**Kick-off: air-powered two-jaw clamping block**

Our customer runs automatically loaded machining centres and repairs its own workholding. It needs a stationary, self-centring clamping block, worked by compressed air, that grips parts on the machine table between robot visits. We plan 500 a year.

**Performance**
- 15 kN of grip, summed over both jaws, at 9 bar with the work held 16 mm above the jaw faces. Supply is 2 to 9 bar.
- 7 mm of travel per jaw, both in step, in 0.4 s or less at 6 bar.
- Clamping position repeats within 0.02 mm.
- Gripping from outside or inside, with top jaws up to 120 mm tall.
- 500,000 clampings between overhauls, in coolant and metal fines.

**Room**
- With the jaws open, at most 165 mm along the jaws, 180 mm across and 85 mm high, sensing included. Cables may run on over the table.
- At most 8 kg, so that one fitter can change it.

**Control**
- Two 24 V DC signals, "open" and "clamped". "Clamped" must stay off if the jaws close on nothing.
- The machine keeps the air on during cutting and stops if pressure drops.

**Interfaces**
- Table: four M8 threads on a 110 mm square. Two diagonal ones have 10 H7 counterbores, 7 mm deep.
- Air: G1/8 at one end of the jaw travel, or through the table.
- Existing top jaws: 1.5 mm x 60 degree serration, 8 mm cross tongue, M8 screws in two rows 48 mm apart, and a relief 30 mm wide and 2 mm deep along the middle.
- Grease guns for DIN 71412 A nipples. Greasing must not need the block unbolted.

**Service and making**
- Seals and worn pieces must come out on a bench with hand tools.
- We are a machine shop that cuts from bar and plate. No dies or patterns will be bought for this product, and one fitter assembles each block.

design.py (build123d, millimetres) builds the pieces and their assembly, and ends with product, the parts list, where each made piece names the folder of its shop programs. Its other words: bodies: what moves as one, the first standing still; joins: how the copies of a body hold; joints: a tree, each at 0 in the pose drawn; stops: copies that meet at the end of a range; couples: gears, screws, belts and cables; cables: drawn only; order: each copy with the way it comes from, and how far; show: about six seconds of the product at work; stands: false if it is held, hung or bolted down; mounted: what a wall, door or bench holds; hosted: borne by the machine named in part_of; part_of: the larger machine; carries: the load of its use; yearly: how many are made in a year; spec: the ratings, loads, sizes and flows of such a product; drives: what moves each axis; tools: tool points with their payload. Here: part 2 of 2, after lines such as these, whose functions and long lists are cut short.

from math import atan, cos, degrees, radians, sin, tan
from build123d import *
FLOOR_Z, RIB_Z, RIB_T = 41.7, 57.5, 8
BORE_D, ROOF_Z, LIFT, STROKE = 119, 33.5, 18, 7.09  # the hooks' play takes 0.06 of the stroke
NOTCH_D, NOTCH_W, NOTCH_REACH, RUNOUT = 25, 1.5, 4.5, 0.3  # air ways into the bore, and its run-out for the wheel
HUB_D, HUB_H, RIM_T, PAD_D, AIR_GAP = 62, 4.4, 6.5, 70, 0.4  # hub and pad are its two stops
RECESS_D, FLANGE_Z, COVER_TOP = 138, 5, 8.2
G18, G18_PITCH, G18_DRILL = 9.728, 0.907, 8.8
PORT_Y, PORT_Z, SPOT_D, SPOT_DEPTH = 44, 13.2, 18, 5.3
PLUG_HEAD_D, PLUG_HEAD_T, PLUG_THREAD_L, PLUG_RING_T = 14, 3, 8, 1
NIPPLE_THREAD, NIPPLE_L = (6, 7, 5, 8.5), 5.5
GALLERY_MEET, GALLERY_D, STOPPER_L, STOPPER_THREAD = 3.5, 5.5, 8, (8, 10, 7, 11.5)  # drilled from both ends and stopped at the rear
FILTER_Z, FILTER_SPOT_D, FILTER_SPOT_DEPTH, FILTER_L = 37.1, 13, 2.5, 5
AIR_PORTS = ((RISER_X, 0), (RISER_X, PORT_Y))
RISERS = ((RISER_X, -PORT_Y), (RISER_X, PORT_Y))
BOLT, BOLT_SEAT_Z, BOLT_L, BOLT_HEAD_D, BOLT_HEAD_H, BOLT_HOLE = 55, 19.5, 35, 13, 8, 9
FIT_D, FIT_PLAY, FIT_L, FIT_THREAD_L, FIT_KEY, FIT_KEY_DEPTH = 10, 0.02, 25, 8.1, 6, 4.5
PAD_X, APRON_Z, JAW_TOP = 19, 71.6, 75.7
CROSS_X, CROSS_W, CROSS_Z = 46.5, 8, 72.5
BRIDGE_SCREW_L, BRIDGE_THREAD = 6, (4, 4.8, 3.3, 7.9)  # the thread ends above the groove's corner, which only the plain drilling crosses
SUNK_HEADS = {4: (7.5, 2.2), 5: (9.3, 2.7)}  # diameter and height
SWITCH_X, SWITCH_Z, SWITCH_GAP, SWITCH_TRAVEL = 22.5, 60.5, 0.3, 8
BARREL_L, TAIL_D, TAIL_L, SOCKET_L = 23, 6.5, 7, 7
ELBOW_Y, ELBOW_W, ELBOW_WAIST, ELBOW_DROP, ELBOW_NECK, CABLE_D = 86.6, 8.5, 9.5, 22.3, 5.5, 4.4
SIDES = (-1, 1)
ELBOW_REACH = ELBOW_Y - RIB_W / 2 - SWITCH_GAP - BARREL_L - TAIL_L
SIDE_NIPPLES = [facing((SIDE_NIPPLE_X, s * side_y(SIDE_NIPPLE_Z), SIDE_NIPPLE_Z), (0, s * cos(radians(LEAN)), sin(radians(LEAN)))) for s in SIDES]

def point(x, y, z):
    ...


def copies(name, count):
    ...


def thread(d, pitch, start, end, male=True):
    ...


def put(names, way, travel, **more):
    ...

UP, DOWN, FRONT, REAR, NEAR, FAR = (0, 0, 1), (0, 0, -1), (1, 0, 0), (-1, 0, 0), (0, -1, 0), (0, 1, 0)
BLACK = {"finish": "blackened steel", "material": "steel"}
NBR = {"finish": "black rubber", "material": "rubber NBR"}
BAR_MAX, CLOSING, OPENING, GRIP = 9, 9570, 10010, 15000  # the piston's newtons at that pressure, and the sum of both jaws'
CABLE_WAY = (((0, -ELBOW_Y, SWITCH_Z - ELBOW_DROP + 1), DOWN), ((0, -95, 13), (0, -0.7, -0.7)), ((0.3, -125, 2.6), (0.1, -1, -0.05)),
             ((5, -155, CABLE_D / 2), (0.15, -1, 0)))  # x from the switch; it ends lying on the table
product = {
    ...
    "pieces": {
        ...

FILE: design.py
        "Fitting screw": {"folder": "fitting_screw", "material": "alloy steel 42CrMo4", "finish": "steel", "hosted": True,
                          "threads": [thread(8, 1.25, FIT_THREAD_L - BOLT_L, -BOLT_L)]},
        "Badge": {"folder": "badge", "material": "PET", "finish": "#0d3f6b plastic"},
        "Mounting screw": {"bought": "ISO4762 M8x35", "finish": "blackened steel", "hosted": True},  # class 10.9, 28 N m
        "Central screw": {"bought": "ISO4762 M10x25", "finish": "blackened steel"},  # class 12.9, 62 N m
        "Plate screw": {"bought": "ISO4762 M5x14"},
        "Cover screw": {"bought": "six-lobe countersunk screw ISO 14581 M5x12 A2-70", "finish": "stainless steel", "material": "stainless steel 304",
                        "threads": [thread(5, 0.8, -SUNK_HEADS[5][1], -12)]},
        "Centre strip screw": {"bought": "six-lobe countersunk screw DIN 965 M4x6", **BLACK, "threads": [thread(4, 0.7, -SUNK_HEADS[4][1], -BRIDGE_SCREW_L)]},
        "Jaw strip screw": {"bought": "six-lobe cheese head screw ISO 14580 M6x10", **BLACK, "threads": [thread(6, 1, 0, -10)]},
        "Port set screw": {"bought": "ISO4026 M5x4"},
        "Air port set screw": {"bought": "ISO4026 M4x4"},
        "Jaw set screw": {"bought": "ISO4026 M3x3"},
        "Piston seal": {"bought": "quad ring seal 113.97 x 2.62 NBR 70", **NBR},
        "Stem seal": {"bought": "ORING 25x2", "finish": "black rubber", "material": "TPU"},  # polyether urethane, against wear by fines
        "Cover O-ring": {"bought": "ORING 117x1.5", **NBR},
        "Plug O-ring": {"bought": "ORING 11.5x1.5", **NBR},
        "Flat gasket": {"bought": "flat gasket 4 x 7 x 1 NBR", **NBR},
        "Sealing ring": {"bought": "sealing washer DIN 7603 A 10 x 14 x 1", "finish": "aluminium", "material": "aluminium"},
        "Port plug": {"bought": "hex socket screw plug DIN 908 G1/8", "finish": "zinc steel", "material": "steel",
                      "threads": [thread(G18, G18_PITCH, 0, -PLUG_THREAD_L)]},
        "Grease nipple": {"bought": "conical grease nipple DIN 71412 A M6", "finish": "zinc steel", "material": "steel", "threads": [thread(6, 1, 0, -NIPPLE_L)]},
        "Drain filter": {"bought": "flush sintered bronze silencer G1/8", "finish": "brass", "material": "sintered bronze",
                         "threads": [thread(G18, G18_PITCH, 0, -FILTER_L)]},
        "Gallery plug": {"bought": "hex socket pipe plug DIN 906 M8x1", "finish": "zinc steel", "material": "steel",
                         "threads": [thread(8, 1, 0, -STOPPER_L)]},  # its thread tapers 1:16 and is drawn parallel
        "Inductive switch": {"bought": "inductive proximity sensor M5x0.5, flush, 0.8 mm, PNP, 24 V 200 mA, IP67, M8 plug", "finish": "stainless steel",
                             "material": "stainless steel 304", "grams": 6,
                             "threads": [thread(5, 0.5, 0, BARREL_L), thread(8, 1, BARREL_L + TAIL_L, BARREL_L + TAIL_L + SOCKET_L)]},
        "Switch washer": {"bought": "ISO7089 M5"},
        "Switch nut": {"bought": "ISO4035 M5x0.5"},
        "Elbow connector": {"bought": "M8 elbow connector, 3 poles, 60 V 4 A, IP67, with PUR cable", "finish": "zinc", "material": "zinc", "grams": 10,
                            "threads": [{"male": False, "d": 8, "pitch": 1, "from": [0, ELBOW_REACH - 0.5, 0], "to": [0, ELBOW_REACH - SOCKET_L, 0]}]},
    },
    "bodies": {
        "block": ["Body-1"],
        "piston": ["Piston-1", "Piston seal-1", "Wedge-1", "Central screw-1"],
        "front jaw": ["Base jaw-1", "Jaw strip-1", "Jaw strip screw-1", "Jaw set screw-1", "Jaw set screw-2"],
        "rear jaw": ["Base jaw-2", "Jaw strip-2", "Jaw strip screw-2", "Jaw set screw-3", "Jaw set screw-4"],
    },
    # Screws go in with threadlocker, set screws and gallery plugs with thread sealant; listed only where nothing else locks them
    "joins": [["Badge-1", "Body-1", "glue"], *[[f"Jaw set screw-{k}", f"Base jaw-{(k + 1) // 2}", "glue"] for k in (1, 2, 3, 4)],
              # no press fit: each screw plug is pushed in by thumb, and the friction of its squeezed O-ring holds it
              *[[f"Plug O-ring-{k}", other, "press"] for k in (1, 2, 3, 4) for other in ("Body-1", f"Screw plug-{k}")]],
    "joints": [
        {"name": "piston", "type": "slide", "on": "block", "moves": "piston", "at": point(0, 0, ROOF_Z), "axis": DOWN, "range": [0, LIFT]},
        {"name": "front jaw", "type": "slide", "on": "block", "moves": "front jaw", "at": point(CROSS_X, 0, RIB_Z + RIB_T / 2), "axis": REAR, "range": [0, STROKE]},
        {"name": "rear jaw", "type": "slide", "on": "block", "moves": "rear jaw", "at": point(-CROSS_X, 0, RIB_Z + RIB_T / 2), "axis": FRONT, "range": [0, STROKE]},
    ],
    # The jaws have no stops of their own. In use the work, between the user's top jaws, stops them first.
    "stops": [{"joint": "piston", "at": 0, "between": ["Piston-1", "Body-1"]}, {"joint": "piston", "at": LIFT, "between": ["Piston-1", "Cover-1"]}],
    # no gearing or screw: the wedge's hooks slide in the jaws' inclined T-slots and drive both ways
    "couples": [
        {"follows": "front jaw", "drive": "piston", "ratio": STROKE / LIFT, "between": ["Base jaw-1", "Wedge-1"]},
        {"follows": "rear jaw", "drive": "piston", "ratio": STROKE / LIFT, "between": ["Base jaw-2", "Wedge-1"]},
    ],
    # The long-stroke wedge doesn't lock itself: the air stays on while the work is clamped.
    # rated is the closing force and peak the opening force, and both can be held for good
    "drives": [{"joint": "piston", "by": ["Body-1", "Piston-1"], "rated": CLOSING, "peak": OPENING, "speed": 55, "brake": False}],
    "tools": [{"on": f"Base jaw-{k}", "at": point(-s * CROSS_X, 0, JAW_TOP), "payload_kg": 10} for k, s in enumerate(SIDES, 1)],  # 20 kg of work and top jaws, an estimate
    "carries": [{"on": copies("Base jaw", 2), "newtons": 200}],  # their weight; cutting forces depend on the job and are left out
    # Air, 2 to 9 bar from the machine's 5/3 valve: port at -Y or bottom centre port, under the piston, opens; port at +Y or the port below it closes.
    # All four ports are delivered plugged; the fitter opens the pair that he connects.
    # 24 V DC, 0.2 A a switch, from the machine's control; each three-core cable carries +24 V, 0 V and the PNP output to one input.
    # The switch at +X reports open, in the first 1 mm of jaw travel. The one at -X reports clamped from 2 to 6 mm, so not when the jaws
    # close on nothing; they pass it on the way, so the control accepts it only once it has stood for 1 s. Both are set in their slots with the guard off. The machine's stop circuit needs "clamped" and its own pressure switch.
    # The cables run on over the table to the control; only their first stretch is drawn
    "cables": [{"d": CABLE_D, "finish": "black rubber", "through": [["block", point(s * SWITCH_X + x, y, z), list(way)] for (x, y, z), way in CABLE_WAY]} for s in SIDES],
    "order": [
        {"put": ["Body-1"]},
        put(copies("Gallery plug", 2) + copies("Drain filter", 2), REAR, 20),
        put(copies("Grease nipple", 2) + copies("Sealing ring", 2) + ["Badge-1"], FRONT, 25),
        put(copies("Port plug", 2), FRONT, 25),
        *[put(f"Grease nipple-{k}", Plane(cup).z_dir, 30) for k, cup in enumerate(SIDE_NIPPLES, 3)],
        put("Stem seal-1", UP, 50),
        {"group": "front jaw", "steps": [{"put": ["Base jaw-1"]}, put("Jaw set screw-1", NEAR, 10), put("Jaw set screw-2", FAR, 10)]},
        {"group": "rear jaw", "steps": [{"put": ["Base jaw-2"]}, put("Jaw set screw-3", FAR, 10), put("Jaw set screw-4", NEAR, 10)]},
        put("@front jaw", FRONT, 70),
        put("@rear jaw", REAR, 70),
        # The jaws stand 6.1 beyond open, where the hooks enter their slots, and the wedge draws them in as it goes down.
        put("Wedge-1", UP, 40, aside={name: [-23 * s, 0, 0] for k, s in enumerate(SIDES, 1)
                                      for name in (f"Base jaw-{k}", f"Jaw set screw-{2 * k - 1}", f"Jaw set screw-{2 * k}")}),
        {"group": "piston", "steps": [{"put": ["Piston-1"]}, put("Piston seal-1", DOWN, 20)]},
        put("@piston", DOWN, 60),
        put("Central screw-1", UP, 50),
        {"group": "cover", "steps": [
            {"put": ["Cover-1"]},
            put(copies("Port set screw", 8) + copies("Air port set screw", 2), DOWN, 10),
            put(["Cover O-ring-1"] + copies("Flat gasket", 10), UP, 15)]},
        put("@cover", DOWN, 20),
        put(copies("Cover screw", 13), DOWN, 20),
        put(copies("Jaw strip", 2) + ["Centre strip-1"], UP, 20),
        put(copies("Jaw strip screw", 2) + copies("Centre strip screw", 2), UP, 25),
        *[{"group": f"switch {k}", "steps": [{"put": [f"Inductive switch-{k}"]}, put(f"Switch nut-{k}", FAR, 25), put(f"Switch washer-{k}", FAR, 25)]} for k in (1, 2)],
        {"group": "switch plate", "steps": [
            {"put": ["Retaining plate-1"]},
            put(copies("Counter-support", 2), FAR, 10),
            put("@switch 1", NEAR, 25),
            put("@switch 2", NEAR, 25),
            put(copies("Elbow connector", 2), NEAR, 15)]},
        put("@switch plate", NEAR, 40),
        put("Guard-1", NEAR, 60),
        put("Plate screw-1", NEAR, 60),
        # on the machine's table
        put(copies("Mounting screw", 2) + copies("Fitting screw", 2), UP, 95),
        *[step for k in (1, 2, 3, 4) for step in (
            {"group": f"plug {k}", "steps": [{"put": [f"Screw plug-{k}"]}, put(f"Plug O-ring-{k}", DOWN, 10)]}, put(f"@plug {k}", UP, 50))],
    ],
    "show": [{"move": {"piston": to}, "seconds": seconds} for _ in range(2) for to, seconds in ((LIFT, 1), (LIFT, 0.6), (0, 1), (0, 0.4))],
    "stands": False,
    "mounted": ["Body-1"],
    "part_of": "machine tool table",
    "spec": {
        "grams": 7400,
        "volts": 24,
        "mates": [["Body-1", "G1/8"], ["Body-1", "holes 110"]],
        # the rating is the sum of both jaws' forces, and each presses with half; out names one jaw for the pair
        "work": [{"drive": "piston", "by": "fluid", "out": "front jaw", "travel": STROKE, "newtons": GRIP, "rated": CLOSING}],
        "loads": [{"in": "Body-1", "bar": BAR_MAX}, {"joint": "piston", "newtons": CLOSING}, {"joint": "front jaw", "newtons": GRIP / 2}],
        # from behind each front plug, and each bottom set screw, into its chamber; the narrowest way is a notch 1.5 x 4, not a round bore
        "flows": [{"of": "air", "bar": BAR_MAX, "in": start, "out": point(PAD_D / 2 + 10, 0, z), "open": {"piston": LIFT / 2}, "bore": NOTCH_W}
                  for (_, y), port, z in zip(RISERS, AIR_PORTS, (COVER_TOP + 3, ROOF_Z - 3))
                  for start in (point(BOLT - 2, y, PORT_Z), point(*port, FLANGE_Z + 1))],
    },
}
